## Background
A regional health authority is fitting out a central store that works day and night, and it cannot find enough truck drivers. It invites tenders for a driverless reach truck that takes pallets from floor stations, carries them down the aisles and stacks them in racks. Tenders are scored on price and on safety and support alike, so this is a mid-priced product. The maker builds welded and machined industrial trucks and expects to sell 150 a year. At that number press tools and casting patterns do not pay, and one large milling machine serves all of its welded frames.

## Goals
- Carry 2,000 kg at a load centre of 600 mm, and stack it at 4.5 m.
- Stack pallets of 1,400 kg at 6.2 m.
- Handle pallets of 800 x 1,200 mm (EN 13698-1) and 1,000 x 1,200 mm, entered from the short side.
- Correct a pallet that stands 50 mm out of place sideways without moving the truck.
- Raise the forks to 2.0 m under a mezzanine with 3.4 m of headroom.
- Lift a full load at 0.25 m/s and travel at 1.75 m/s.
- Move 20 pallets an hour for 3 hours between charges at the site's 48 V contact stations.

## Constraints
- Aisles are 3.4 m wide, and the truck turns into the rack at right angles with 200 mm of clearance.
- Doorways are 3.4 m high. The truck itself may be 1.5 m wide.
- The suspended floor takes 7 t for truck and load together.
- The store is dry and indoors, at 5 to 40 °C, on level concrete.
- ISO 3691-4 applies to driverless trucks and ISO 22915-3 to their stability. People must be detected on every side.

---

## What the aisle and the doorway demand

Three load cases size the truck:

- 2,000 kg at 5 m with the mast reached out and tilted forward, for tipping, tilt and mast bending.
- The same load on the lift rams.
- The unladen truck steering on the spot, when its drive wheel is loaded most.

A 1,000 mm pallet cannot sink between legs that stand 900 apart. It must be picked up ahead of them. With the mast in, the pallet's near face is at x = 1,245 and the leg tips are at 1,660. A reach of 610 brings the pallet 195 clear.

| Choice | Taken | Alternative, and why it loses |
|---|---|---|
| Reach | whole mast rolls between the legs | Scissor forks on a fixed mast: the mast bears 2,000 kg at 1.64 m instead of 1.03 m, 32 kN m instead of 20 |
| Mast | three stages, 2,350 of stroke in each of the two moving frames | Two stages for 6.2 m need 3.1 m of stroke; with 0.62 overlap and 0.06 under the foot they close at 3.78 m, above the doorway |
| Tilt | whole mast, 2° forward and 4° back | Tilting fork carriage: keeps the load nearer at height, but puts weight and depth ahead of the mast at every lift |

## Three wheels that turn within 3.4 m

One driven, steered wheel stands at the rear and two load wheels 1,480 ahead. At 90° of steering the truck turns about the middle of the load axle. The rear corner sweeps 1.78 m and a 1,000 mm pallet's far corner 1.09 m. With 0.2 m of clearance the aisle is 3.07 m.

**Traction.** 34 N m x 20 x 0.95 = 650 N m, or 3.8 kN at the 171.5 mm wheel. Rolling at 2% of 5.85 t takes 1.15 kN. The rest accelerates the truck.

**Steering.** Unladen, the drive wheel carries an estimated 28 kN. Scrubbing takes 28 kN x 0.5 x 140/4 mm = 490 N m. The servo gives 2.4 N m x 250 x 0.9 = 540 N m, and 1,100 at peak.

A slewing bearing carries the drive unit. Its recess and both motor seats are milled in one set-up after welding, so ring, motor and pinion stand true to each other.

## Lifting 2 t with 17 MPa

Two 50 mm rams raise the middle frame, and chains double their travel. They carry the middle frame once and everything above it twice: about 375 + 2 x 2,668 kg, or 56 kN, at 14.3 MPa. A 70 mm ram lifts the carriage first, because it needs only about 12 MPa. One valve therefore feeds all three, and the forks rise 2,300 before the mast grows.

Each main ram stands free for 2.93 m above its upper lug and would buckle at 74 kN. It bears 28. A 40 mm ram would buckle at 30 kN and need 22 MPa.

The pump's 35 l/min over 3,927 mm² gives 149 mm/s at the rams and 297 at the forks. Each leaf chain holds at least 66.7 kN (ISO 4347) against 13.1, half the weight of 2,668 kg: a factor of 5.1. Lift trucks need 5, so the 668 kg that rise with the load must be checked on the scales.

The inner rails, 135 x 53 x 14, are the weakest mast section. With the mast upright, 21 kN m over both gives 103 MPa, and about 135 in one rail with the load shifted 60. S355 yields at 355; fatigue at the welds and flange bending under the rollers are still to be worked out.

## Reach, tilt and shift

**Reach.** A 50/32 cylinder pulls 13.9 kN at 12 MPa. The laden mast and its carriage weigh 37 kN; 5% for rolling and 2% for a slope take about 2.6 kN. Fully out, the front rollers stand at x = 1,490, beside the load axle at 1,480. The cylinder lies 320 off the middle, clear of the drive wheel, and acetal pads take the yaw.

**Tilt.** At 5 m and 2° forward the load's lever is 1.25 m, or 24.5 kN m; forks and mast add about 3. Two 60 mm cylinders at a lever of 428 mm give 33.9 kN m at 14 MPa.

**Shift.** The load presses each wear strip with 58 kN. With its weight and a friction of 0.2 that takes about 28 kN, and the cylinder is rated at 38.5.

## Keeping the load behind its tipping line

A sensor unit between the forks carries the camera and pallet switch, and its two steel stops hold the pallet 145 ahead of the fork shanks. That costs 2,000 x 0.145 = 290 kg m. Six 90 mm steel slabs behind the bulkhead, about 438 kg at 1.47 m from the load axle, give 645 back.

Sideways, a steel shoe 20 above the floor reaches 619 from the tipping line. It lands at a lean of 1.9°. Three wheels alone balance to an estimated 3.7°, and the shoe holds to a slope of 13%; the sideways tests of ISO 22915-3 are still to be run.

## What the pieces are made of

At 150 a year almost everything is plate, rolled section and bar, welded in jigs.

| Pieces | Material | Process | What it asks of the shape |
|---|---|---|---|
| Deck, bulkheads, side plates, cheeks, ties | S355 | cut from plate | flat outlines, 10 to 80 thick |
| Legs and mast rails | S355 mast channel | sawn, drilled | one section for legs and outer mast |
| Counterweight | S235, 90 | flame-cut | flat slabs, notched for the reach cylinder and bolted |
| Tank, cabinet, guards | S235 sheet | laser-cut, bent | open bends, welded corners |
| Axles, stubs, pivot and tilt bosses | S355 | turned | spigots that locate for welding |
| Pivot and tilt pins | 42CrMo4 | turned | plain shanks under a flat head |
| Steering gears | C45 | hobbed, hardened | module 4, 90 and 18 teeth |
| Wear strips, side pads | acetal | sawn, turned | replaceable |
| Hood | ABS | vacuum-formed, routed | draft, large radii, about 6 mm of wall |

Motors, gearbox, cylinders, rollers, chains, forks, battery and sensors are bought.

## Power, hoses and the people around it

A 48 V, 300 Ah lithium battery feeds three drives through a 355 A fuse and a contactor. Hoses and leads cross to the reach carriage in an energy chain. Those for the free lift, the side shift and the fork sensors go on up the mast over grooved pulleys beside the chains.

Four safety scanners and the contact edges report to a safety controller. It drops the contactor, valves and brake. A switch on each chain stops the lowering if that chain goes slack.

## Building and servicing it

1. Weld, machine and paint the frames.
2. Fit wheels, counterweight, drive, hydraulics and battery to the chassis, then bolt on the sensor frame.
3. Nest the mast frames, then pin the mast into the reach carriage.
4. Roll the carriage into the legs from the front.
5. Fit the forks with their sensors, then the covers; fill, calibrate and test.

With the mast out and the hood and front wall off, the battery rolls forward on two tracks. Its lifting eyes reach through open roof slots, so a hoist holds it first.

## Check against the brief

| Target | Verdict |
|---|---|
| 2,000 kg at 600 mm, to 4.5 m | rated to 5 m; estimated to tip at a 5.7% slope where 4% is asked; to be tested |
| 1,400 kg to 6.2 m | rated 1,600 kg at 7 m, with an estimated tipping slope of 6.8%; to be tested |
| Both pallets | met: at ±210 the forks span 540, in the 600 between a EUR pallet's blocks; for wider pallets they also lock at ±290 |
| 50 mm sideways | met: ±60, and ±50 with the forks down between the legs |
| 2.0 m under 3.4 m | met: backrest top at 3.08 m |
| Lift 0.25 m/s, travel 1.75 m/s | met: 0.297 and 2.0 |
| 3 h at 20 pallets an hour | about 4.5 h, from 11.5 kWh usable at 2.5 kW; to be tested. The buyer must say whether the stations suit 200 A contacts on the far side, 330 up |
| Aisle 3.4 m | met: 3.07 m |
| Doorway 3.4 m, width 1.5 m | met: 3.05 m over bolt heads, 1.35 m over contact edges |
| 7 t with load | met: an estimated 3.85 t + 2 t; a truck 29% heavier would still fit |
| Dry store, 5 to 40 °C | protection IP 20 suits it; heat to be tested |
| ISO 3691-4, ISO 22915-3, people on every side | forward tilt is blocked above 3 m, which leaves an estimated 4.1% or more where 4% is asked; to be tested. Scanners at four corners look to every side, but their fields and the stopping distance must be worked out and proven |
| Price | not costed; parts and welding hours must be priced before the tender |

Weak spots that stay open:

- Above 5 m the controller must lower the rating.
- With forks down and fully shifted, bolt heads pass the legs with 3 mm to spare, which weld tolerance and mast play can use up. The controller must hold the shift to 50 there, which leaves 13.
- The wheel arches and their covers hang to 80, just below the rear scanners' plane at 85, and cast a small shadow there. Each scanner sits 60 inside the flank, 1,331 behind the cover's rear corner and 1,709 behind its front one, so the shadow reaches 60 x 1,709/1,331 - 60 = 17 outside the flank. That is too narrow to hide a leg; to be tested.

## Tipping forward

At full forward tilt with 2,000 kg at 5 m, the estimated tipping slope falls to 3.2%, where 4% is asked. So above 3 m pallets are set down with the mast upright, at 5.7% or more. A two-channel inclinometer on the mast reports to the safety controller. Above 3 m that shuts the valves once the mast leans more than 0.5° forward, whether it is tilting or lifting, and after a reset lets it only tilt back. Half a degree leaves 5.7 - 2.5 x 0.5/2 = 5.1% at 5 m.

Up to 3 m the full 2° passes, but on an estimate: the 3.2% must be confirmed with weighed masses, or the 3 m limit lowered. The slope is the moment that holds the truck down, over the sum of all masses times their heights. If the whole truck stood as high as its load, that sum would be 5,850 x 5.6 = 32,800 kg m at 5 m, and 3.2% of it 1,050. With the load 2 m lower, tilting carries it 70 mm less far forward: (1,050 + 2,000 x 0.07) / (32,800 - 2,000 x 2) = 4.1%. The truck's own weight lies lower, which leaves more.

design.py (build123d, millimetres) builds the pieces and their assembly, and ends with product, the parts list, where each made piece names the folder of its shop programs. Part 1 of 6:

FILE: design.py
"""Driverless reach truck: 2,000 kg at 600 mm, three-stage tilting mast with full free lift and side shift.

x runs toward the forks, z up; the origin is on the floor under the steering axis. "Near" is the -y side.
Plates are sketched in the truck's own coordinates and extruded from z = 0; turned pieces stand on their seating face.
"""

import functools
import math

from build123d import *


NEAR, FAR = SIDES = (-1, 1)
UP, DOWN, FORE, AFT = (0, 0, 1), (0, 0, -1), (1, 0, 0), (-1, 0, 0)
CLEAR = {3: 3.4, 4: 4.5, 5: 5.5, 6: 6.6, 8: 9, 10: 11, 12: 13.5, 16: 17.5, 20: 22}  # clearance holes, ISO 273
PITCH = {3: 0.5, 4: 0.7, 5: 0.8, 6: 1, 8: 1.25, 10: 1.5, 12: 1.75, 16: 2, 20: 2.5}

# ---- Axes
STEER = 90
REACH = 610
TILT_BACK, TILT_FORE = 4, 2
MAIN_STROKE = 2350  # the forks rise twice this
LIFTED, FREE_LIFT = 2270, 2300
SHIFT = 60
CAMERA_RISE = 190
FLAP_ANGLE = 26

# ---- Chassis
HALF = 650  # outer face of the side plates
SIDE_T = 12
INSIDE = HALF - SIDE_T
BELLY, FLANK_Z = 80, 100  # outside the leg channels the underside stays above the rear scanners' plane, so that they see along both flanks
BODY_REAR, BODY_FRONT, BODY_TOP = 8, 505, 1466
WHEELBASE, LOAD_R, LOAD_W = 1480, 165, 114
ARCH_R, ARCH_T, COVER_T = 190, 10, 6
BULKHEAD_X, BULKHEAD_T, KNEE_T, KNEE_Y = 168, 20, 25, 240  # front face of both bulkheads
SKIRT_Z, SKIRT_TOP = 120, 215  # the rear scanners look out under the skirt and the side plates' heels
SIDE_OUTLINE = [(BODY_REAR, SKIRT_Z), (BODY_REAR, 560, 2500), (92, 1388, 90), (BODY_FRONT, BODY_TOP), (BODY_FRONT, 425, 290), (1420, 364), (1420, FLANK_Z),
                (BULKHEAD_X - KNEE_T, FLANK_Z), (BULKHEAD_X - KNEE_T, SKIRT_Z, 15)]
DECK_Z, DECK_T = 585, 25  # top face
ROOF_Z, ROOF_T = 1330, 20  # top face
WALL_T, WALL_TOP = 4, 1497
WALL_X = BODY_FRONT - WALL_T
WALL_SCREWS = (-570, -190, 190, 570)
DECK_OUTLINE = [(WALL_X, INSIDE), (-60, INSIDE, 40), (-135, 570, 40), (-205, 220, 300)]
DOOR_X, DOOR_Z, DOOR_W, DOOR_H, DOOR_T, DOOR_GAP, DOOR_R = 277.5, DECK_Z, 215, 695, 3, 5, 14
DOOR_SCREWS = [(-58, 23), (58, 23)]
DOOR_PULL, FAN_Z, FAN, FAN_PITCH = 660, 515, (92, 25), 82.5
BAY_FAN, BAY_FAN_PITCH, BAY_FAN_AT = (120, 38), 105, (200, 1405)  # in the front wall above the roof: they draw air past motors and inverters
SILL_H, LINTEL_H, LEDGE_T = 45, 25, 10
LIFTING_EYE = (348, 1352)
SKIRT_PATH = [(BODY_REAR, HALF), (-161, HALF, 110), (-299, 0, 2400), (-161, -HALF, 110), (BODY_REAR, -HALF)]
EDGE_Z, EDGE_H, EDGE_T, EDGE_END = SKIRT_Z, 85, 25, 1285  # contact edges
EDGE_MID = EDGE_Z + EDGE_H / 2
EDGE_SCREWS, SKIRT_SCREW = (100, 470, 840, 1210), -30
EDGE_LEAD, SKIRT_LEAD = (55, 190), (-12, 197)  # holes for their leads (x, z)
CHARGE_AT, CHARGE_SIZE = (330, 330), (300, 90, 22)  # on the far side
# Counterweight: three slabs behind each knee, sketched in y and z, with a notch for the reach cylinder and a step for the scanner
WEIGHT_T, WEIGHT_SLABS, WEIGHT_Y, WEIGHT_Z, WEIGHT_STEP, WEIGHT_NOTCH = 90, 3, (270, 600), (125, 480), (525, 205), 80
WEIGHT_BOLTS = [(340, 240), (470, 400)]

# ---- Legs: the reach track is the same rolled channel as the outer mast
OUTER_RAIL, MIDDLE_RAIL, INNER_RAIL = (175, 66, 20), (157, 61, 17), (135, 53, 14)  # width, flange, wall; even walls
LEG_IN, LEG_TIP, LEG_TOP, LEG_T = 450, 1660, 310, 8
LEG_BOX_END = WHEELBASE - math.sqrt(ARCH_R ** 2 - (LEG_TOP - LEG_T - LOAD_R) ** 2)  # the wheel arch closes the leg's box
LEG_WEB = LEG_IN + OUTER_RAIL[1]
TRACK_TOP = LOAD_R + OUTER_RAIL[0] / 2
END_SWITCH_AT, END_SWITCH_SIZE = (1242, 482), (70, 40, 26)  # they see the uprights, 16 away, once the mast is 360 out
LEG_LEAD, GROMMET_HOLE, LEAD_HOLE = (END_SWITCH_AT[0] - 70, 545), 20, 14
# In each leg's tip two nose plates carry the flanges on without the web; a scanner hangs between them, and scans 170 above the floor
LEG_SCANNER_SIZE, LEG_SCANNER_AT, LEG_SCANNER_PITCH, LEG_NOSE = (60, 60, 86), (1628, 482), 40, 75
LEG_SCANNER_HOLES = [(end * LEG_SCANNER_PITCH / 2, 0) for end in SIDES]
AXLE_CENTRE = 8  # the centre hole in an axle's inner end
# Load wheel, measured outward from the channel's web: two 6212 bearings and a KM10 locknut
BEARING = (60, 110, 22)
WHEEL_Y, BEARING_Y, BEARING_GAP = 6, 14, 46
HUB_D, TYRE_GRIP = 203.2, 0.08  # press-on tyre 13 x 4 1/2 x 8; its band comes 0.4 under size, and is drawn as the hub has stretched it
NUT_Y = BEARING_Y + 2 * BEARING[2] + BEARING_GAP
AXLE_END = HALF - COVER_T - LEG_WEB
AXLE_SPIGOT = 50
AXLE_PROFILE = [(0, -20), (24.9, -20, -1), (24.9, 0), (40, 0, -1), (40, 8, -1), (35, 8), (35, BEARING_Y), (30.005, BEARING_Y), (30.005, NUT_Y - 3, -1),
                (25, NUT_Y - 3), (25, AXLE_END - 8, -1.5), (22, AXLE_END - 8), (22, AXLE_END, -1), (0, AXLE_END)]
HUB_SEAT = (BEARING[1] - 0.03) / 2  # N7
HUB_PROFILE = [(HUB_SEAT, 0, -1), ((HUB_D + TYRE_GRIP) / 2, 0, -1), ((HUB_D + TYRE_GRIP) / 2, LOAD_W, -1), (HUB_SEAT, LOAD_W, -1), (HUB_SEAT, 76), (50, 76), (50, 30), (HUB_SEAT, 30)]
SPACER_PROFILE = [(30.25, 0, -0.5), (35, 0, -0.5), (35, BEARING_GAP, -0.5), (30.25, BEARING_GAP, -0.5)]

# ---- Hood
HOOD_T, HOOD_REAR, HOOD_FRONT, HOOD_LOW, HOOD_TOP = 6, -235, 508, 220, 1520  # the wall is the mean of what forming leaves
HOOD_CROWN, HOOD_KNEE, HOOD_KNEE_R, HOOD_BROW_R, HOOD_EDGE_R = 2400, 640, 5000, 200, 70
HOOD_LEAN, HOOD_FALL, HOOD_DRAFT = 7, 5, 1.2
HOOD_SEAM = [(43, HOOD_LOW - 20), (43, 560, 2500), (122, 1356, 70), (HOOD_FRONT + 20, 1433), (HOOD_FRONT + 20, HOOD_LOW - 20)]
HOOD_SCREWS, SLEEVE_D, SLEEVE_L = [(26, 335), (66, 965)], 10, 9.6
SLEEVE_PROFILE = [(CLEAR[6] / 2, 0), (9, 0, -0.5), (9, 2), (SLEEVE_D / 2, 2), (SLEEVE_D / 2, SLEEVE_L, -0.3), (CLEAR[6] / 2, SLEEVE_L)]
VENTS = [(-68 + 5 * k, 770 + 44 * k) for k in range(5)]
VENT_L, VENT_W, VENT_SLANT = 72, 14, 11
AIR_SLIT = (-100, 280)  # cooling air comes in behind this x and below this z

# ---- Drive unit
DRIVE_R, DRIVE_W, DRIVE_RIM = 171.5, 140, 270
WHEEL_PCD, WHEEL_BOLTS = 120, 6
LAYSHAFT_Y, BEVEL_RATIO, HELICAL_RATIO = 110, 5, 4
MODULE, RING_TEETH, PINION_TEETH, BACKLASH = 4, 90, 18, 0.15
RING_Z, RING_T, RING_BORE = 490, 25, 160
PINION_Z, PINION_T, PINION_BORE, KEY_W, KEY_TOP = 487, 32, 25, 8, 15.8  # DIN 6885 key 8 x 7
STEER_Y = -MODULE * (RING_TEETH + PINION_TEETH) / 2
SLEW_H, SLEW_TRACK, SLEW_D, SLEW_IN_PCD, SLEW_OUT_PCD, SLEW_SINK = 40, 240, 330, 190, 295, 13
SLEW_RECESS, SLEW_PLAY, PILOT_PLAY = 3, 0.12, 0.05  # recess, motor seat and servo seat are milled in one set-up, so that ring, motor and pinion stand true to each other
MOTOR_SEAT, MOTOR_PCD, MOTOR_FLANGE, MOTOR_H = 212, 256, 18, 320
BRAKE_PCD, BRAKE_H, ENCODER_PCD = 140, 55, 74
SERVO_SEAT, SERVO_PITCH, SERVO_FLANGE = 60, 90, 12
GEARBOX_D = 230
GUARD_T, GUARD_H = 2, 90  # two half pans shut in the steering gears
GUARD_PATH = [(0.5, 192), (80, 192, 20), (192, 80, 20), (192, -80, 20), (25, -262, 20), (0.5, -262)]
GUARD_POSTS = [(side * x, y) for side in SIDES for x, y in ((181, 75), (181, -75), (75, -181))]
GUARD_Z = DECK_Z - DECK_T - GUARD_H

# ---- Hydraulics, battery and controllers
PUMP_AT, PUMP_MOUNTS, MOUNT_H, PUMP_FLANGE, PUMP_BOLTS = (10, -440), (210, 230), 30, 15, 106
TANK_AT, TANK_SIZE, TANK_T, TANK_BASE_T, TANK_BOLTS = (10, 385), (210, 350, 390), 3, 6, (170, 382)
FILTER_AT, FILTER_BOLTS, BREATHER_AT, OUTLET_AT = (-55, 45), 100, (-40, -110), (-60, -130)  # the filter stands behind the valves, with free room above it
PORT_D, PORT_BOSS, PORT_T, STUD_L, ELBOW = 33, 56, 20, 16, (55, 45)  # ISO 6149 port M33 x 2
SEAT_D, SEAT_DEPTH, SEAT_ANGLE = 35.4, 3.1, 15  # the cone for its O-ring
SEAT_FOOT = SEAT_D / 2 - SEAT_DEPTH * math.tan(math.radians(SEAT_ANGLE))
BATTERY_X, BATTERY_SIZE, BATTERY_EAR = 333, (310, 1000, 690), 10
ROLLER_TRACK, ROLLER_TRACK_Y, ROLLER_TRACK_HOLES = (310, 50, 22), 400, [(-105, 0), (105, 0)]
BATTERY_Z = DECK_Z + ROLLER_TRACK[2]
# Its two lifting eyes stand up through slots in the roof, so that a hoist has it before it leaves the rollers
BATTERY_EYE, BATTERY_EYE_Y, BATTERY_EYE_Z, EYE_SLOT = (70, 12), 280, 1358, 40
BATTERY_BOLTS = [(side * 522, z) for z in (680, 1180) for side in SIDES]  # into the bulkhead (y, z)
PANEL_T, PANEL_Y, PANEL_Z = 8, (-600, 310), (1030, 1300)
PANEL_X = BULKHEAD_X - BULKHEAD_T - PANEL_T
PANEL_SCREWS = [(y, z) for y in (-585, -325, -68, 295) for z in (1045, 1285)]
# Units on a wall: size of the flange and depth, and where the middle lies (y, z)
INVERTER_SIZE, INVERTER_AT = (230, 180, 85), [(-455, 1170), (-195, 1170)]
STEER_AMP_SIZE, STEER_AMP_AT = (150, 110, 55), (25, 1235)
CONVERTER_SIZE, CONVERTER_AT = (150, 100, 55), (25, 1100)
CONTACTOR_SIZE, CONTACTOR_AT = (140, 70, 80), (200, 1075)
FUSE_SIZE, FUSE_AT = (160, 40, 45), (200, 1148)  # ANL fuse, studs 60 apart
BRANCH_SIZE, BRANCH_AT = (160, 36, 30), (-195, 1054)
RELAY_SIZE, RELAY_AT = (130, 36, 40), (-455, 1054)
BRAKE_RELAY_AT = (-195, 1000)  # on the bulkhead, under the panel
BOARD_SIZE, BOARD_AT, STANDOFF_H = (140, 90, 1.6), (195, 1225), 10
BOARD_HOLES = [(x, y) for y in (-40, 40) for x in (-65, 0, 65)]
BOARD_PLUGS = {"coils": (-30, 30), "fans": (13, 30), "encoder": (33, 30), "bus": (53, 30), "supply": (48, -30)}
VALVE_SIZE, VALVE_AT = (250, 120, 80), (460, 1180)
GAUGE_D, GAUGE_STUD, GAUGE_L, GAUGE_DEPTH = 14, 11, 55, 45  # pressure sensor, ISO 6149 port M14 x 1.5
SCANNER_SIZE, SCANNER_AT, SHELF_Z, SHELF_T = (112, 80, 118), (-40, 590), 168, 10  # they hang under their shelves, and scan 85 above the floor
# A shoe under each rear corner lands at a lean of 2 degrees, and guards the scanner above it; its post stands in that scanner's blind quarter
SHOE_Z, SHOE_T, SHOE_Y, SHOE_HALF, SHOE_REAR, SHOE_SINK = 20, 25, 565, 75, -100, 27
SHOE_POST, SHOE_SCREWS = (120, 40), (-40, 0, 40)
SHOE_X = BULKHEAD_X - KNEE_T - SHOE_POST[0] / 2
WIRE_SIZE = (96, 60, 50)
REACH_WIRE_AT = (-320, 500)
AIR_WINDOW, POWER_WINDOW = (575, 1050), (-575, 960)  # in the bulkhead (y, z)
DECK_WINDOW, ROOF_WINDOW, DECK_SLOT = (300, 590), (280, 590), (55, 610)  # for hoses and leads
WALL_WINDOW_SIZE, DECK_WINDOW_SIZE, ROOF_WINDOW_SIZE, DECK_SLOT_SIZE = (80, 110, 20), (200, 60, 20), (160, 60, 20), (130, 32, 14)

# ---- Rollers: one stub for all; the pad on its end takes side thrust
STUB_HOLE, STUB_COLLAR, ROLLER_BORE, ROLLER_W, ROLLER_PLAY = 25, 10, 45, 36, 0.4
STUB_END = STUB_COLLAR + ROLLER_W
STUB_PROFILE = [(0, -12), (12.4, -12, -1), (12.4, 0), (30, 0, -1), (30, STUB_COLLAR, -1), (22.51, STUB_COLLAR), (22.51, STUB_END, -1), (0, STUB_END)]
PAD_PEG = 12  # a pad is faced to suit its frame, to leave 0.3 of play
PAD_PROFILE = [(0, -10), (PAD_PEG / 2 + 0.04, -10, -0.5), (PAD_PEG / 2 + 0.04, 0), (27, 0), (27, 3.7, -0.5), (0, 3.7)]
OUTER_ROLLER, MIDDLE_ROLLER, INNER_ROLLER = (w - 2 * t - ROLLER_PLAY for w, _, t in (OUTER_RAIL, MIDDLE_RAIL, INNER_RAIL))
SHEAVE_PITCH, CHAIN_H, KEEPER_D, KEEPER_T = 120, 15, 54, 5  # leaf chain LH1044, ISO 4347
PULLEY_PITCH, PULLEY_W, GROOVE_W, GROOVE_AT = 150, 34, 15, 8  # hoses and cable are reeved beside the chains, each in its groove
PULLEY_RIM, KEEP_T, KEEP_GAP, KEEP_TOP = PULLEY_PITCH / 2 + 8, 10, 3.5, 105  # a guard close over each sheave and pulley keeps a slack chain or hose on

# ---- Reach carriage
UPRIGHT_Y, UPRIGHT_T = 421, 25
UPRIGHT_OUT = UPRIGHT_Y + UPRIGHT_T
REACH_ROLLERS = (260, 880)
PIVOT, PIVOT_D, PIVOT_PCD = (760, 915), 40, 56
TILT_BASE, TILT_EYE, TILT_Y, TILT_PIN, TILT_SPIGOT, EYE_W = (470, 425), (870, 500), 485, 35, 60, 32
TILT_D, TILT_BORE = 70, 60
UPRIGHT_SWITCH_AT, UPRIGHT_SWITCH_SIZE, UPRIGHT_SWITCH_D = (715, 615), (70, 28, 16), 18  # it sees the rear edge of the mast cheek: the mast stands upright
TILT_LENGTH = math.dist(TILT_BASE, TILT_EYE)
TILT_SLOPE = math.degrees(math.atan2(TILT_EYE[1] - TILT_BASE[1], TILT_EYE[0] - TILT_BASE[0]))
TILT_IN, TILT_OUT = 15.1, 30  # what is left of the cylinders' stroke each way
UPRIGHT_OUTLINE = [(200, 100, 30), (200, 245, 30), (370, 290, 60), (420, 475, 40), (558, 530, 30), (580, 960, 10), (860, 960, 10), (850, 715, 100), (895, 600, 30), (895, 552, 5),
                   (815, 550, 35), (815, 455, 35), (880, 455, 10), (880, 290, 60), (940, 230, 30), (940, 100, 30)]
CROSS_X, CROSS_T, CROSS_Z = 565, 20, (350, 760)
BEAM, BEAM_X, BEAM_Z = (120, 100, 8), (310, 465), 180
# Energy chain: its lower run lies on a tray between the knees, and its upper run ends on a shelf behind the cross plate
TRAY_Z, TRAY_T, TRAY_HALF, TRAY_FRONT = 240, 10, 330, 580
LINK, LINK_R, LINK_Y, LINK_END = (105, 36), 75, -182, (25, 135)  # width and height, bend radius, lane, and its end bracket's foot
LINK_LOW, LINK_HIGH = TRAY_Z + TRAY_T, TRAY_Z + TRAY_T + 2 * LINK_R  # the undersides of both runs
LINK_X, LINK_BEND_X = 487, 170  # the middle of both end brackets and of the bend, with the mast in
LINK_HOLES = [(0, side * (LINK_END[1] / 2 - 7)) for side in SIDES]
MANIFOLD_SIZE, MANIFOLD_AT, HUB_SIZE, HUB_AT = (200, 48, 40), (185, 735), (150, 48, 40), (-190, 735)  # behind the cross plate
# The reach cylinder swivels at both ends, in a ball seat on the knee and on a spherical eye between two lugs
REACH_AT, REACH_FLANGE, REACH_SEAT, REACH_BALL, REACH_TAIL, REACH_NOSE = (320, 400), 80, 40, 86, -195, 510
REACH_PIN_X, REACH_PIN, REACH_EYE, REACH_LUG_T, REACH_LUG_GAP = 545, 20, (50, 25), 12, 26
BOSS_L, BOSS_BORE, BOSS_SPIGOT, BUSH_L = 30, 44, 60, 40  # ISO 3547 bush 40 x 44
BOSS_PROFILE = [(BOSS_BORE / 2, -15, -0.5), (BOSS_SPIGOT / 2 - 0.2, -15, -1), (BOSS_SPIGOT / 2 - 0.2, 0), (45, 0, -1), (45, BOSS_L, -1), (BOSS_BORE / 2, BOSS_L, -0.5)]
PIVOT_HEAD = 8
PIVOT_PROFILE = [(0, -66), (PIVOT_D / 2 - 0.04, -66, -1.5), (PIVOT_D / 2 - 0.04, 0), (36, 0, -0.5), (36, PIVOT_HEAD, -1), (0, PIVOT_HEAD)]

# ---- Mast: x is a rail's rear flange, y the back of its web
MAST_FOOT, MAST_TOP = 60, 3030
OUTER_X, MIDDLE_X, INNER_X = 710, 732, 751
OUTER_Y, MIDDLE_Y, INNER_Y = 370, 300, 233
OUTER_MID, MIDDLE_MID, INNER_MID = OUTER_X + OUTER_RAIL[0] / 2, MIDDLE_X + MIDDLE_RAIL[0] / 2, INNER_X + INNER_RAIL[0] / 2
STRIP, STRIP_Z = (18, 36), 215  # track strips make J sections of the moving rails
FOOT_ROLLER_Z, TOP_ROLLER_Z = 135, 2970
TOP_ROLLER = 2 * (OUTER_MID - MIDDLE_X - STRIP[0]) - ROLLER_PLAY
MIDDLE_TOP_ROLLER_X = INNER_X + STRIP[0] + (TOP_ROLLER + ROLLER_PLAY) / 2
CHEEK_T, HEAVY_T, PLATE_T, TIE_T = 20, 40, 25, 20
CHEEK_OUT = OUTER_Y + CHEEK_T
CHEEK_OUTLINE = [(590, 830), (590, 950), (690, 950, 20), (705, 1092, 50), (800, 1092, 50), (868, 950, 40), (868, 610, 40), (925, 550, 30), (925, 440, 30), (730, 440, 30), (690, 830, 40)]
PIVOT_TIE_X, PIVOT_TIE_Z = 590, (830, 950)
TUBE_AT, TUBE, TUBE_HALF, CAP_T = (548, 2255), (88.9, 8), 398, 5
FISH_OUTLINE = [(490, 2200, 54), (490, 2312, 54), (575, 2318, 30), (600, 2370), (800, 2370, 20), (848, 2335, 15), (815, 2297, 15), (765, 2270, 18), (795, 2215, 20), (842, 2178, 15),
                (812, 2130, 25), (695, 2135, 80), (610, 2170, 60)]
ANCHOR_BAR_Z = 2370
TOP_TIE_X, TOP_TIE_Z, TOP_TIE_T = (500, 552, 600), 2945, 80
CROWN_OUTLINE = [(600, 3027), (770, 3027, 5), (776, 2965, 15), (876, 2925, 15), (870, 2845, 20), (787, 2768, 20), (590, 2765, 20), (545, 2868, 40), (500, 2920, 10), (500, TOP_TIE_Z), (600, TOP_TIE_Z)]
RAM_X, RAM_Y, RAM_D, RAM_ROD, RAM_TOP = 672, 337, 62, 50, 2800
SEAT_Z = MAST_FOOT + HEAVY_T
HEAD_Z = MAST_TOP - HEAVY_T
ARM_Y = MIDDLE_Y - PLATE_T
SHEAVE_AT, HEAD_BOLTS = (645, 2800), (632, 672, 712)
CHAIN_Y = ARM_Y - STUB_COLLAR - ROLLER_W / 2
CHAIN_REAR, CHAIN_FORE = SHEAVE_AT[0] - SHEAVE_PITCH / 2, SHEAVE_AT[0] + SHEAVE_PITCH / 2
MIDDLE_TIES, INNER_TIES, INNER_TIE_H, CRADLE_Z = (100, 1500), (SEAT_Z, 2930), 100, 1200
CHAIN_BAR_Z = SEAT_Z + INNER_TIE_H
FREE_X, FREE_D, FREE_ROD, FREE_TOP = 800, 90, 70, 1400
CROSSHEAD, CROSSHEAD_H, CROSSHEAD_Z, FREE_SHEAVE_Z = 90, 170, 2555, 2620
FREE_CHAIN_Y = CROSSHEAD / 2 + STUB_COLLAR + ROLLER_W / 2
FREE_REAR, FREE_FORE = FREE_X - SHEAVE_PITCH / 2, FREE_X + SHEAVE_PITCH / 2
ANCHOR_EYE, ANCHOR_STUD, ANCHOR_PIN_Z, ANCHOR_NUT_H = 45, 84, -76, 14.8  # two full nuts locked together, and a pin under them
ANCHOR_TOP, CRADLE_TOP = ANCHOR_BAR_Z + HEAVY_T, CRADLE_Z + HEAVY_T
# A sprung roller leans on each chain just above its fixed anchor, and swings out if the chain goes slack
SLACK_SIZE, SLACK_AT, SLACK_ROLLER, SLACK_ROLLER_Z = (50, 26, 60), (-4, 33), (18, 24), 95  # its place from the chain: along x, and aside
MAIN_SLACK, FREE_SLACK = (CHAIN_REAR + SLACK_AT[0], CHAIN_Y + SLACK_AT[1]), (FREE_REAR + SLACK_AT[0], FREE_CHAIN_Y - SLACK_AT[1])
CRADLE_LEAD = (712, -70)
RAM_LUG_X, FREE_LUG_X, RAM_LUG_T = 615, 725, 10  # each barrel is bolted near its top, or it would buckle
MAST_LAMP_Z, MAST_LAMP_SIZE = 2020, (96, 70, 34)
MARKER_X, MARKER_SIZE, ANCHOR_HALF = 640, (64, 26, 14), 410  # a small lamp on the anchor bar's near end
LIFT_WIRE_X, WIRE_EYE_X = 594, 620
TILT_SENSOR_AT, TILT_SENSOR_SIZE = (-200, 890), (80, 50, 22)

# A welded boss brings each tilt pin's seat out to its cylinder's eye; the pin is plain, and a spring pin holds it on its neutral axis
TILT_BOSS_D, TILT_FOOT_D, TILT_FACE, TILT_SEAT, TILT_LOCK, TILT_LOCK_Y = 72, 90, TILT_Y - EYE_W / 2 - 1, 44, (6, 70), 458
TILT_PIN_L = EYE_W + 2 + TILT_SEAT
TILT_PIN_PROFILE = [(0, -TILT_PIN_L), (TILT_PIN / 2 - 0.03, -TILT_PIN_L, -1.5), (TILT_PIN / 2 - 0.03, 0), (27, 0, -0.5), (27, 6, -1), (0, 6)]


def tilt_boss_profile(face, wall):
    """For a plate of that wall whose outer face is at y = face. A long boss has a wide foot, which keeps its weld under 35 MPa."""
    length, deep = TILT_FACE - face, 2 - wall
    foot = [(TILT_FOOT_D / 2, 0, -1), (TILT_FOOT_D / 2, 8), (TILT_BOSS_D / 2, 28)] if length > TILT_SEAT else [(TILT_BOSS_D / 2, 0, -1)]
    return [(TILT_PIN / 2, deep, -0.5), (TILT_SPIGOT / 2 - 0.2, deep, -1), (TILT_SPIGOT / 2 - 0.2, 0), *foot, (TILT_BOSS_D / 2, length, -1), (TILT_PIN / 2, length, -0.5)]


# ---- Forks and carriage, ISO 2328 class 2A: 407 high, lips 16 x 13, 76 above the forks' underside
# The forks span 540, in the 600 between the blocks of a EUR pallet (EN 13698-1), and reach 50 under its far cross board
FORK_Y, FORK_W, FORK_T, FORK_L, FORK_Z, FORK_TAPER, FORK_TIP = 210, 120, 45, 1250, 2275, 550, (70, 150)
FACE_X = 1055
CLASS_H, LIP_W, LIP_H, LIP_R, CLASS_DROP, HOOK_PLAY = 407, 16, 13, 2, 76, 1.5
BAR_LOW = FORK_Z + CLASS_DROP
BAR_HIGH = BAR_LOW + CLASS_H
FORK_BAR, FORK_BAR_HALF = (40, 100 + LIP_H), 360  # fully shifted, the frame still passes between the legs
BAR_X = FACE_X - FORK_BAR[0] / 2
LOCK_X, LOCK_HOLES, LOCK_HOLE, HOOK_TOP = 1028, (-290, -FORK_Y, FORK_Y, 290), 14, BAR_HIGH + 32  # a pin has 2 of play and a hook 0.5: the hook takes the pull
HOOK_RAIL, HOOK_RAIL_HALF, WEAR, WEAR_SINK = (70, 60, 20), 355, (35, 35, 5), 14
NIPPLES = [(x, side * 110) for x in (26, 62) for side in SIDES]  # from a hook rail's back and middle: grease for both edges of its unpainted running face
CARRIAGE_BAR, CARRIAGE_HALF, CARRIAGE_X = (40, 100), 295, 970
# Carriage and shift frame each hold +-2 as welded: the lower wear strip is packed with 0 to 8 shims, until the frame has 1 of play
SHIMS, SHIM_T, SLIDE_PLAY = 4, 1, 1
LOW_STRIP_Z = BAR_LOW + LIP_H + HOOK_RAIL[2] + SLIDE_PLAY + WEAR[2]
CARRIAGE_HIGH, CARRIAGE_LOW = BAR_HIGH - LIP_H - HOOK_RAIL[2] - WEAR[2], LOW_STRIP_Z + SHIMS * SHIM_T
WEAR_HALF, WEAR_SCREWS = 290, (-240, 0, 240)
ROLLER_PLATE_Y, ROLLER_PLATE_TOP, CARRIAGE_ROLLERS, YOKE_Z = 144, 2950, (2405, 2900), 2430
# Two steel stops on the inner mast's top tie stand 3 over the roller plates at full free lift, and bear 30 kN if the forks land or a chain is set short
TOP_STOP, TOP_STOP_L, TOP_STOP_Y, TOP_STOP_GAP, TOP_STOP_BOLTS = (60, 40), 82, 145, 3, (-15, 15)
TOP_STOP_Z = ROLLER_PLATE_TOP + FREE_LIFT - LIFTED + TOP_STOP_GAP + TOP_STOP[1] / 2
# The shift cylinder hangs on two spherical eyes, with the reach cylinder's pins, and follows the frame as that floats and beds in
SHIFT_AT, SHIFT_D, SHIFT_BORE, SHIFT_ROD, SHIFT_SLOT = (972, 2557), 73, 63, 30, 56
LUG_Y, SHIFT_EAR, STILE, STILE_Y = 310, (30, 50), (36, 20), 340  # an ear: from its foot to the pin, and half its foot
SHIFT_PIN_Y = (-ROLLER_PLATE_Y - PLATE_T - SHIFT_EAR[0], LUG_Y - SHIFT_EAR[0])
CARRIAGE_WIRE_X, CARRIAGE_EYE_X, YOKE_LEAD = 905, 879, (920, -62)  # a draw wire from the chain yoke down to the ram seat reads the free lift
END_T, END_OUTLINE = 15, [(975, 2355, 10), (FACE_X, 2355, 10), (FACE_X, 2820, 10), (1000, 2820, 10), (975, 2680, 40)]
END_BOLTS, REST_BOLTS = (2390, 2435), (2700, 2790)
REST_T, REST_TOP, REST_X, REST_W, REST_RAIL_Z = 8, 3350, 1078, 40, 2835
REST_Y = FORK_BAR_HALF + END_T
SLATS = (-250, -125, 0, 125, 250)
BOX_PLATE_T, BOX_Z, BOX_HALF, BOX_FRONT, BOX_T = 10, (2355, 2630), 110, 1230, 4
BOX_LEAD = (-65, 2560)  # clear of the camera slider
BOX_X = FACE_X + BOX_PLATE_T
BOX_BOLTS = [(y, z) for y in (-132, 132) for z in (2400, 2440)]
BOX_TOP_BOLTS = [(y, 2680) for y in (-132, 132)]
GUIDES, GUIDE_D, SLIDER_T, SLIDER_Z = (2448, 2590), 14, 8, 2153
GUIDE_PROFILE = [(CLEAR[6] / 2, 0), (GUIDE_D / 2, 0, -0.3), (GUIDE_D / 2, SLIDER_T + 0.5), (13, SLIDER_T + 0.5), (13, SLIDER_T + 3.5, -0.5), (CLEAR[6] / 2, SLIDER_T + 3.5)]
CAMERA_SIZE, CAMERA_Z, SLIDER_NECK = (110, 64, 60), 2209, 30
CASTOR_D, CASTOR_W, CASTOR_AT, CASTOR_FOOT, CASTOR_Z = 60, 20, (1085, 2120), (64, 22), 2164  # the slider rolls on the floor, and rides over its joints
KNUCKLE, LEAF_T, LEAF_L, LEAF_SCREWS = 6, 2.5, 28, 50
FLAP_AT, FLAP_W, FLAP_L, FLAP_T = (BOX_FRONT + KNUCKLE, 2598), 180, 285, 3
FLAP_TAIL = (KNUCKLE * math.cos(math.radians(FLAP_ANGLE)) + KNUCKLE - LEAF_T) / math.sin(math.radians(FLAP_ANGLE))
FLAP_SENSOR_Z, FLAP_SENSOR_H = 2540, 8  # it sees the flap 18 before that lands, and stays 4 clear of it
# The flap lands on two steel stops, whose noses stand out under the box and take the pallet's push
STOP_X, STOP_Y, STOP_T, STOP_NOSE, STOP_TOP = FLAP_AT[0] + KNUCKLE, 66, 20, (2322, 2352), 2520
LOAD_CENTRE = STOP_X + FLAP_T + 600

# ---- Each run of hose over a pulley is clamped at both ends
CLAMP, CLAMP_ARM, CLAMP_FOOT, TAB_T = (22, 44, 20), 34, 5, 12
MAST_LANE, FREE_LANE = ARM_Y - STUB_END - KEEPER_T - PULLEY_W / 2, CROSSHEAD / 2 + STUB_END + KEEPER_T + PULLEY_W / 2
HOSE_X, DROP_X, RISE_X, FEED_X = 624, 693, 764, FREE_X + PULLEY_PITCH / 2
FOOT_TAB_Z, CARRIAGE_TAB_Z, FEED_LOW = 330, 2510, 2460  # top faces, and where the hoses turn under the carriage's clamps

# ---- Sensor frame
POST, POST_X, POST_Y, POST_TOP, POST_FOOT_T = (100, 60, 4), 445, 450, 1950, 12
POST_BOLTS = (70, 116)
WEB_T, WEB_Y = 6, POST_Y + POST[1] / 2
CABINET_X, CABINET_HALF, CABINET_Z, CABINET_T, CABINET_LIP = 90, 500, (1525, 1870), 4, 30
WEB_OUTLINE = [(495, 1750), (495, 1953, 5), (322, 1975, 200), (190, 1955, 10), (190, 1850, 20), (CABINET_X, 1850), (CABINET_X, 1530), (130, 1530, 20), (395, 1750)]
BOOM, BOOM_ROOT, BOOM_L, BOOM_RISE, TIP_T = (30, 50, 4), (390, 1785), 600, 25, 6
BOOM_SCREWS = (40, 180)  # along it: they set its slope for welding, and stay in
BOOM_SLEEVE, BOOM_SLEEVE_HOLE = (8.4, 12, BOOM[0]), 12.5  # a sleeve round each keeps the tube from crushing
BOOM_WAY = (-math.cos(math.radians(BOOM_RISE)), 0, math.sin(math.radians(BOOM_RISE)))
BOOM_HOLES = [(BOOM_ROOT[0] + BOOM_WAY[0] * along, BOOM_ROOT[1] + BOOM_WAY[2] * along) for along in BOOM_SCREWS]
BRIDGE, BRIDGE_AT = (70, 40, 4), (-90, 2009)
BRIDGE_TOP = BRIDGE_AT[1] + BRIDGE[1] / 2
COLUMN, COLUMN_TOP, COLUMN_CAP_T = (60, 60, 3), 2300, 8
LIDAR_SIZE, TOWER_SIZE, TOWER_Y = (110, 100, 162), (80, 44, 270), 250
DOME_SIZE, SPOT_SIZE, SPOT_ALONG = (90, 60, 60), (90, 30, 55), 550
LAMP_Z, KEYPAD_Z, STOP_Z, PANEL_HOLE = 1806, 1705, 1608, 22.5  # IEC 60947-5-1 mounting hole
SERVICE_AT, WEB_EYE = (-58, 1555), (284, 1938)  # a service socket in each cabinet end, and a hole for the crane in each web
CABINET_SCREWS = [(y, z) for y in (-460, -150, 150, 460) for z in (CABINET_Z[0] + 20, CABINET_Z[1] - 20)]
COMPUTER_SIZE, COMPUTER_AT = (240, 160, 60), (-230, 1700)
SAFETY_SIZE, SAFETY_AT = (240, 110, 90), (40, 1700)
RADIO_SIZE, RADIO_AT = (130, 100, 45), (260, 1700)
ANTENNAS = [(-20, side * 250) for side in SIDES]  # on the cabinet's roof, one on each side of the lidar column
SCREEN_SIZE, SCREEN_AT = (260, 180, 30), (250, 1700)
CONDUIT_AT, CONDUIT_HOLE, TRUNK_AT, TRUNK_LOW, TRUNK_D = (-8, -440), 30, (POST_Y, 1790), 1445, 40


# ---------------------------------------------------------------- sketching and placing

def outline(*corners):
    """A closed sketch through (x, y) corners; a third number rounds that corner or, if negative, chamfers it."""
    with BuildSketch() as sketch:
        Polygon(*[c[:2] for c in corners], align=None)
        for x, y, size in (c for c in corners if len(c) == 3):
            corner = sketch.vertices().sort_by_distance((x, y, 0))[0]
            if size > 0:
                fillet(corner, size)
            else:
                chamfer(corner, -size)
    return sketch.sketch


def about_x(half):
    """Corners on one side of the x axis, and back along the other."""
    return [*half, *[(x, -y, *r) for x, y, *r in reversed(half)]]


def about_y(half):
    return [*half, *[(-x, y, *r) for x, y, *r in reversed(half)]]


def span(x0, x1, y0, y1, *radius):
    return [(x0, y0, *radius), (x1, y0, *radius), (x1, y1, *radius), (x0, y1, *radius)]


def folded(path, thickness):
    """The section of a sheet that lies to the left of path (to the right, if thickness is negative); radii are those of the path."""
    points = [Vector(*c[:2]) for c in path]
    lefts = [Vector(0, 0, 1).cross(b - a).normalized() for a, b in zip(points, points[1:])]
    back = []
    for corner, point, a, b in zip(path, points, [lefts[0], *lefts], [*lefts, lefts[-1]]):
        moved = point + (a + b) * (thickness / (1 + a.dot(b)))
        back.append((moved.X, moved.Y, *[r - thickness * math.copysign(1, a.cross(b).Z) for r in corner[2:]]))
    return outline(*path, *reversed(back))


def gear(teeth):
    """Involute spur gear of 20 degrees, with a tooth on +x."""
    pitch = MODULE * teeth / 2
    base, root, tip = pitch * math.cos(math.radians(20)), pitch - 1.25 * MODULE, pitch + MODULE
    involute = lambda r: math.tan(a := math.acos(min(base / r, 1))) - a
    half = lambda r: (math.pi * MODULE / 2 - BACKLASH) / (2 * pitch) + involute(pitch) - involute(r)
    point = lambda r, angle: (r * math.cos(angle), r * math.sin(angle))
    low = max(base, root)
    foot = half(low) + (0.08 * MODULE / root if low > root else 0)
    radii = [low + (tip - low) * k / 4 for k in range(5)]
    with BuildSketch() as sketch:
        with BuildLine():
            for k in range(teeth):
                a, step = 2 * math.pi * k / teeth, 2 * math.pi / teeth
                for flank in SIDES:
                    Spline(*[point(r, a + flank * half(r)) for r in radii])
                    if low > root:
                        Line(point(root, a + flank * foot), point(low, a + flank * half(low)))
                ThreePointArc(point(tip, a - half(tip)), point(tip, a), point(tip, a + half(tip)))
                ThreePointArc(point(root, a + foot), point(root, a + step / 2), point(root, a + step - foot))
        make_face()
    return sketch.sketch


def at(point, way=UP, along=None):
    """The place at point whose z is way and whose x is along."""
    return Plane(origin=point, z_dir=way, x_dir=along or ((0, 1, 0) if abs(way[0]) > 0.9 else FORE)).location


def out(side):
    return (0, side, 0)


def flank(side, x, y, z, way=1):
    """On a face that looks to that side (inward, if way is -1), y from the middle."""
    return at((x, side * y, z), out(side * way), (-side * way, 0, 0))


def flanks(x, y, z, way=1):
    return [flank(side, x, y, z, way) for side in SIDES]


def upright(y):
    """A plate sketched in x and z, from y toward the near side."""
    return at((0, y, 0), out(NEAR))


def uprights(y, thickness):
    """Two such plates, their inner faces y from the middle."""
    return [upright(-y), upright(y + thickness)]


def across(x):
    """A plate sketched in y and z, from x forward."""
    return at((x, 0, 0), FORE)


def level(z, thickness):
    """A level plate that is sketched for the far side, and turned over for the near one."""
    return [at((0, 0, z + thickness), DOWN), at((0, 0, z))]


def rear_wall(x, y, z):
    """On a face that looks aft."""
    return at((x, y, z), AFT, out(NEAR))


def circle(pcd, count, start=0):
    return [(pcd / 2 * math.cos(a), pcd / 2 * math.sin(a)) for a in (math.radians(start + 360 * k / count) for k in range(count))]


def grid(pitch, centre=(0, 0)):
    return [(centre[0] + i * pitch[0] / 2, centre[1] + j * pitch[1] / 2) for j in SIDES for i in SIDES]


def ears(size, centre=(0, 0)):
    """The fixing holes of a flanged unit: four, or two on a small one."""
    if size[1] > 70:
        return grid((size[0] - 16, size[1] - 16), centre)
    return [(centre[0] + i * (size[0] / 2 - 8), centre[1]) for i in SIDES]


def on(place, points, height=0):
    return [place * Pos(x, y, height) for x, y in points]


# Features, added to the part that is being built

def holes(diameter, points, depth=None, plane=Plane.XY):
    with Locations(plane):
        with Locations(*points):
            Hole(diameter / 2, depth)


def window(centre, width, height, radius, depth=100):
    x, y = centre
    extrude(outline(*span(x - width / 2, x + width / 2, y - height / 2, y + height / 2, radius)), depth, both=True, mode=Mode.SUBTRACT)


def block(x0, x1, y0, y1, z0, z1, mode=Mode.ADD):
    with Locations((x0, y0, z0)):
        Box(x1 - x0, y1 - y0, z1 - z0, align=Align.MIN, mode=mode)


def drum(diameter, start, end, centre=(0, 0), plane=Plane.XY, mode=Mode.ADD):
    with Locations(plane):
        with Locations((*centre, (start + end) / 2)):
            Cylinder(diameter / 2, abs(end - start), mode=mode)


def bore(diameter, start, end, centre=(0, 0), plane=Plane.XY):
    drum(diameter, start, end, centre, plane, Mode.SUBTRACT)


def turn(profile):
    revolve(Plane.XZ * outline(*profile), Axis.Z)


def tube(section, length):
    """Rectangular hollow section, as rolled."""
    width, height, wall = section
    extrude(outline(*span(-width / 2, width / 2, -height / 2, height / 2, 2 * wall)), length)
    extrude(outline(*span(wall - width / 2, width / 2 - wall, wall - height / 2, height / 2 - wall, wall)), length, mode=Mode.SUBTRACT)


def channel(section, length):
    width, height, wall = section
    extrude(outline(*about_y([(width / 2, 0), (width / 2, height), (width / 2 - wall, height), (width / 2 - wall, wall)])), length)


def angle(section, length):
    width, height, wall = section
    extrude(outline((0, 0), (width, 0), (width, wall), (wall, wall), (wall, height), (0, height)), length)


def flat_bar(section, length):
    Box(*section, length, align=(Align.CENTER, Align.CENTER, Align.MIN))


EAR_T = 4


def housing(size, screw, depth=None):
    """A bought unit's case on a flange with two ears."""
    width, height = size[:2]
    extrude(outline(*span(-width / 2, width / 2, -height / 2, height / 2, 4)), EAR_T)
    extrude(outline(*span(16 - width / 2, width / 2 - 16, -height / 2, height / 2, 6)), depth or size[2])
    holes(CLEAR[screw], ears(size))


ALONG_Y = Plane(origin=(0, 0, 0), x_dir=(0, 0, 1), z_dir=(0, 1, 0))  # its x is the part's z, its y the part's x


# ---------------------------------------------------------------- chassis

def make_side_plate(side=NEAR):
    with BuildPart() as plate:
        extrude(outline(*SIDE_OUTLINE), SIDE_T)
        bore(2 * ARCH_R, 0, SIDE_T, (WHEELBASE, LOAD_R))
        block(WHEELBASE - ARCH_R, WHEELBASE, 0, LOAD_R, 0, SIDE_T, Mode.SUBTRACT)
        window((DOOR_X, DOOR_Z + DOOR_H / 2), DOOR_W, DOOR_H, DOOR_R)
        holes(26, [LIFTING_EYE])
        holes(6, HOOD_SCREWS + [(x, EDGE_MID) for x in EDGE_SCREWS])
        holes(LEAD_HOLE, [EDGE_LEAD])
        if side == FAR:
            holes(6, ears(CHARGE_SIZE, CHARGE_AT))
            window((CHARGE_AT[0], CHARGE_AT[1] + 12), 90, 36, 12)
    return plate.part


DRIVE_BOLTS = circle(SLEW_OUT_PCD, 8, 22.5) + circle(MOTOR_PCD, 4, 45)
TRACK_SCREWS = [(BATTERY_X + x, side * ROLLER_TRACK_Y) for side in SIDES for x, _ in ROLLER_TRACK_HOLES]


def make_deck():
    with BuildPart() as deck:
        extrude(outline(*about_x(DECK_OUTLINE)), DECK_T)
        holes(MOTOR_SEAT, [(0, 0)])
        holes(SERVO_SEAT, [(0, STEER_Y)])
        bore(SLEW_D, 0, SLEW_RECESS)
        holes(170, [PUMP_AT])
        holes(PORT_BOSS + 14, [(TANK_AT[0] + OUTLET_AT[0], TANK_AT[1] + OUTLET_AT[1])])
        for side in SIDES:
            window((DECK_WINDOW[0], side * DECK_WINDOW[1]), *DECK_WINDOW_SIZE)
            window((DECK_SLOT[0], side * DECK_SLOT[1]), *DECK_SLOT_SIZE)
        holes(12, DRIVE_BOLTS)
        holes(10, grid(TANK_BOLTS, TANK_AT))
        holes(8, grid((SERVO_PITCH, SERVO_PITCH), (0, STEER_Y)) + grid(PUMP_MOUNTS, PUMP_AT) + TRACK_SCREWS)
        holes(5, GUARD_POSTS, 14)
        holes(8, [(y, DECK_T / 2) for y in WALL_SCREWS], 20, Plane.YZ.offset(WALL_X))
    return deck.part


def make_knee():  # half of the lower bulkhead, between leg and deck
    with BuildPart() as knee:
        extrude(outline((KNEE_Y, BELLY, 30), (LEG_WEB, BELLY), (LEG_WEB + FLANK_Z - BELLY, FLANK_Z), (INSIDE, FLANK_Z), (INSIDE, DECK_Z - DECK_T), (KNEE_Y, DECK_Z - DECK_T)), KNEE_T)
        holes(68, [REACH_AT])
        holes(20, WEIGHT_BOLTS)
        holes(12, grid((REACH_FLANGE, REACH_FLANGE), REACH_AT))
        holes(5, ears(WIRE_SIZE, (-REACH_WIRE_AT[0], REACH_WIRE_AT[1])))
        window((570, 440), 70, 140, 25)
    return knee.part


def make_counterweight():
    (inner, outer), (low, high), (step_y, step_z) = WEIGHT_Y, WEIGHT_Z, WEIGHT_STEP
    with BuildPart() as slab:
        extrude(outline((inner, low, 15), (step_y, low, 15), (step_y, step_z, 15), (outer, step_z, 15), (outer, high, 15), (inner, high, 15)), WEIGHT_T)
        window((inner, REACH_AT[1]), 2 * (REACH_AT[0] - inner) + WEIGHT_NOTCH, WEIGHT_NOTCH, 30, WEIGHT_T)
        holes(CLEAR[20], WEIGHT_BOLTS)
    return slab.part


def make_tray():
    with BuildPart() as tray:
        extrude(outline(*about_x([(BULKHEAD_X + 40, 95, 10), (BULKHEAD_X, 125), (BULKHEAD_X, TRAY_HALF), (TRAY_FRONT, TRAY_HALF, 40)])), TRAY_T)
        holes(6, [(LINK_X + x, LINK_Y + y) for x, y in LINK_HOLES])
    return tray.part


def make_bulkhead():
    with BuildPart() as wall:
        extrude(outline(*span(-INSIDE, INSIDE, DECK_Z, ROOF_Z - ROOF_T)), BULKHEAD_T)
        window(AIR_WINDOW, *WALL_WINDOW_SIZE)
        window(POWER_WINDOW, *WALL_WINDOW_SIZE)
        holes(8, PANEL_SCREWS + ears(VALVE_SIZE, VALVE_AT))
        holes(5, ears(RELAY_SIZE, BRAKE_RELAY_AT), 14)
        holes(12, BATTERY_BOLTS)
    return wall.part


def make_roof():
    with BuildPart() as roof:
        extrude(outline(*span(BULKHEAD_X - BULKHEAD_T, WALL_X, -INSIDE, INSIDE)), ROOF_T)
        for side in SIDES:
            holes(12, grid(POST_BOLTS, (POST_X, side * POST_Y)))
            window((ROOF_WINDOW[0], side * ROOF_WINDOW[1]), *ROOF_WINDOW_SIZE)
            slot = about_x([(BATTERY_X - BATTERY_EYE[0] / 2 - 15, EYE_SLOT / 2, 15), (WALL_X - 30, EYE_SLOT / 2), (WALL_X, EYE_SLOT / 2 + 10)])
            extrude(Pos(0, side * BATTERY_EYE_Y) * outline(*slot), ROOF_T, dir=UP, mode=Mode.SUBTRACT)
        holes(8, [(y, ROOF_T / 2) for y in WALL_SCREWS], 20, Plane.YZ.offset(WALL_X))
    return roof.part


def make_front_wall():
    with BuildPart() as wall:
        extrude(outline(*about_y([(INSIDE - 1, DECK_Z - DECK_T, 3), (INSIDE - 1, WALL_TOP, 45)])), WALL_T)
        holes(CLEAR[8], [(y, z) for y in WALL_SCREWS for z in (DECK_Z - DECK_T / 2, ROOF_Z - ROOF_T / 2)])
        for side in SIDES:
            centre = (side * BAY_FAN_AT[0], BAY_FAN_AT[1])
            holes(BAY_FAN[0] - 6, [centre])
            holes(CLEAR[4], grid((BAY_FAN_PITCH, BAY_FAN_PITCH), centre))
    return wall.part


SKIRT_APEX = SKIRT_PATH[2][0] + SKIRT_PATH[2][2] * (math.hypot(SKIRT_PATH[1][0] - SKIRT_PATH[2][0], HALF) / HALF - 1)


def make_skirt():
    with BuildPart() as skirt:
        extrude(folded(SKIRT_PATH, SIDE_T), SKIRT_TOP - SKIRT_Z)
        holes(6, [(EDGE_MID - SKIRT_Z, SKIRT_SCREW)], plane=ALONG_Y)
        holes(LEAD_HOLE, [(SKIRT_LEAD[1] - SKIRT_Z, SKIRT_LEAD[0])], 2 * SIDE_T, ALONG_Y.offset(-HALF))
        holes(6, [(0, EDGE_MID - SKIRT_Z)], plane=Plane.YZ)
    return skirt.part


def make_scanner_shelf():
    rear, inner = SCANNER_AT[0] - SCANNER_SIZE[0] / 2 - 6, SCANNER_AT[1] - SCANNER_SIZE[1] / 2 - 6
    with BuildPart() as shelf:
        extrude(outline((BULKHEAD_X - KNEE_T, inner), (BULKHEAD_X - KNEE_T, INSIDE), (BODY_REAR + 12, INSIDE), (rear, INSIDE - 6, 12), (rear, inner, 12)), SHELF_T)
        window((DECK_SLOT[0] + 5, INSIDE), 56, 72, 10)  # for the leads
        holes(5, ears(SCANNER_SIZE, SCANNER_AT))
    return shelf.part


def make_shoe_post():
    with BuildPart() as post:
        flat_bar(SHOE_POST, SHELF_Z - SHOE_Z - SHOE_T)
        holes(12, [(x, 0) for x in SHOE_SCREWS], 30)
    return post.part

def make_stabiliser_shoe():  # from the middle of its post
    with BuildPart() as shoe:
        extrude(outline(*about_x([(SHOE_POST[0] / 2, 25, 10), (-SHOE_POST[0] / 2, SHOE_HALF, 40), (SHOE_REAR - SHOE_X, SHOE_HALF, 45)])), SHOE_T)
        with Locations(Plane(at((0, 0, 0), DOWN))):
            with Locations(*[(x, 0) for x in SHOE_SCREWS]):
                CounterSinkHole(CLEAR[12] / 2, SHOE_SINK / 2, 2 * SHOE_T, 90)
    return shoe.part


def make_leg_channel():
    with BuildPart() as leg:
        channel(OUTER_RAIL, LEG_TIP - LEG_NOSE - BULKHEAD_X)
        holes(AXLE_SPIGOT, [(WHEELBASE - BULKHEAD_X, 0)], plane=ALONG_Y)
    return leg.part


def make_leg_nose():
    with BuildPart() as nose:
        extrude(outline(*span(LEG_TIP - LEG_NOSE, LEG_TIP, LEG_IN, LEG_WEB)), OUTER_RAIL[2])
        holes(CLEAR[5], [(LEG_SCANNER_AT[0] + x, LEG_SCANNER_AT[1]) for x, _ in LEG_SCANNER_HOLES])
        holes(LEAD_HOLE, [LEG_SCANNER_AT])
    return nose.part


LEG_BOX_HALF = (LEG_BOX_END - BULKHEAD_X) / 2
LEG_MID = BULKHEAD_X + LEG_BOX_HALF


def make_leg_top():
    with BuildPart() as top:
        extrude(folded([(INSIDE, LEG_TOP), (LEG_IN + 4, LEG_TOP, 23), (LEG_IN + 4, TRACK_TOP)], LEG_T), LEG_BOX_HALF, both=True)
        for end in SIDES:  # either end may lead
            holes(4, ears(END_SWITCH_SIZE, (end * (END_SWITCH_AT[0] - LEG_MID), END_SWITCH_AT[1])), plane=ALONG_Y)
            holes(GROMMET_HOLE, [(end * (LEG_LEAD[0] - LEG_MID), LEG_LEAD[1])], plane=ALONG_Y)
    return top.part


def make_leg_floor():
    with BuildPart() as floor:
        extrude(outline(*span(BULKHEAD_X, WHEELBASE - ARCH_R, LEG_WEB, INSIDE)), LEG_T)
        holes(14, [(x, (LEG_WEB + INSIDE) / 2) for x in (300, 1150)])  # drains
    return floor.part


ARCH_W = HALF - COVER_T - 0.5 - LEG_WEB


def make_wheel_arch():
    with BuildPart() as arch:
        with BuildSketch():
            Circle(ARCH_R)
            Circle(ARCH_R - ARCH_T, mode=Mode.SUBTRACT)
            Rectangle(2 * ARCH_R, ARCH_R, align=(Align.CENTER, Align.MAX), mode=Mode.SUBTRACT)
            with Locations(*[(end * (ARCH_R - ARCH_T / 2), 0) for end in SIDES]):
                Rectangle(ARCH_T, LOAD_R - BELLY, align=(Align.CENTER, Align.MAX))
        extrude(amount=ARCH_W)
    return arch.part


def make_arch_cheek():
    with BuildPart() as cheek:
        with BuildSketch():
            Circle(ARCH_R)
            with Locations((0, TRACK_TOP - LOAD_R)):
                Rectangle(2 * ARCH_R, ARCH_R, align=(Align.CENTER, Align.MIN), mode=Mode.INTERSECT)
        extrude(amount=ARCH_T)
    return cheek.part


def make_wheel_cover():
    with BuildPart() as cover:
        with BuildSketch():
            Circle(ARCH_R - 1)
            Rectangle(2 * ARCH_R, ARCH_R, align=(Align.CENTER, Align.MAX), mode=Mode.SUBTRACT)
            Rectangle(2 * (ARCH_R - 1), LOAD_R - BELLY, align=(Align.CENTER, Align.MAX))
        extrude(amount=COVER_T)
        holes(CLEAR[10], [(0, 0)])
    return cover.part


def make_stub_axle():  # the nose is threaded M50 x 1.5
    with BuildPart() as axle:
        turn(AXLE_PROFILE)
        bore(10, AXLE_END - 26, AXLE_END)
        bore(AXLE_CENTRE, AXLE_PROFILE[0][1], AXLE_PROFILE[0][1] + AXLE_CENTRE)
    return axle.part


def make_wheel_hub():
    with BuildPart() as hub:
        turn(HUB_PROFILE)
    return hub.part


def make_bearing_spacer():
    with BuildPart() as spacer:
        turn(SPACER_PROFILE)
    return spacer.part


def make_door():
    with BuildPart() as door:
        extrude(outline(*span(DOOR_GAP - DOOR_W / 2, DOOR_W / 2 - DOOR_GAP, DOOR_GAP, DOOR_H - DOOR_GAP, DOOR_R - DOOR_GAP)), DOOR_T)
        with BuildSketch():
            with Locations((0, DOOR_PULL - 6)):
                SlotOverall(100, 26)
        extrude(amount=DOOR_T, mode=Mode.SUBTRACT)
        grille = [(0, 0)] + [p for ring in (1, 2, 3) for p in circle(26 * ring, 6 * ring)]
        holes(9, [(x, y + FAN_Z) for x, y in grille])
        holes(CLEAR[4], grid((FAN_PITCH, FAN_PITCH), (0, FAN_Z)))
        holes(CLEAR[8], DOOR_SCREWS)
    return door.part


def make_door_sill():
    with BuildPart() as sill:
        extrude(outline(*about_y([(DOOR_W / 2, 0, DOOR_R), (DOOR_W / 2, SILL_H)])), LEDGE_T)
        holes(8, DOOR_SCREWS)
    return sill.part


def make_door_lintel():
    with BuildPart() as lintel:
        extrude(outline(*about_y([(DOOR_W / 2, DOOR_H - LINTEL_H), (DOOR_W / 2, DOOR_H, DOOR_R)])), LEDGE_T)
        holes(10.1, [(x, DOOR_H - LINTEL_H / 2) for x, _ in DOOR_SCREWS])  # door magnets
    return lintel.part
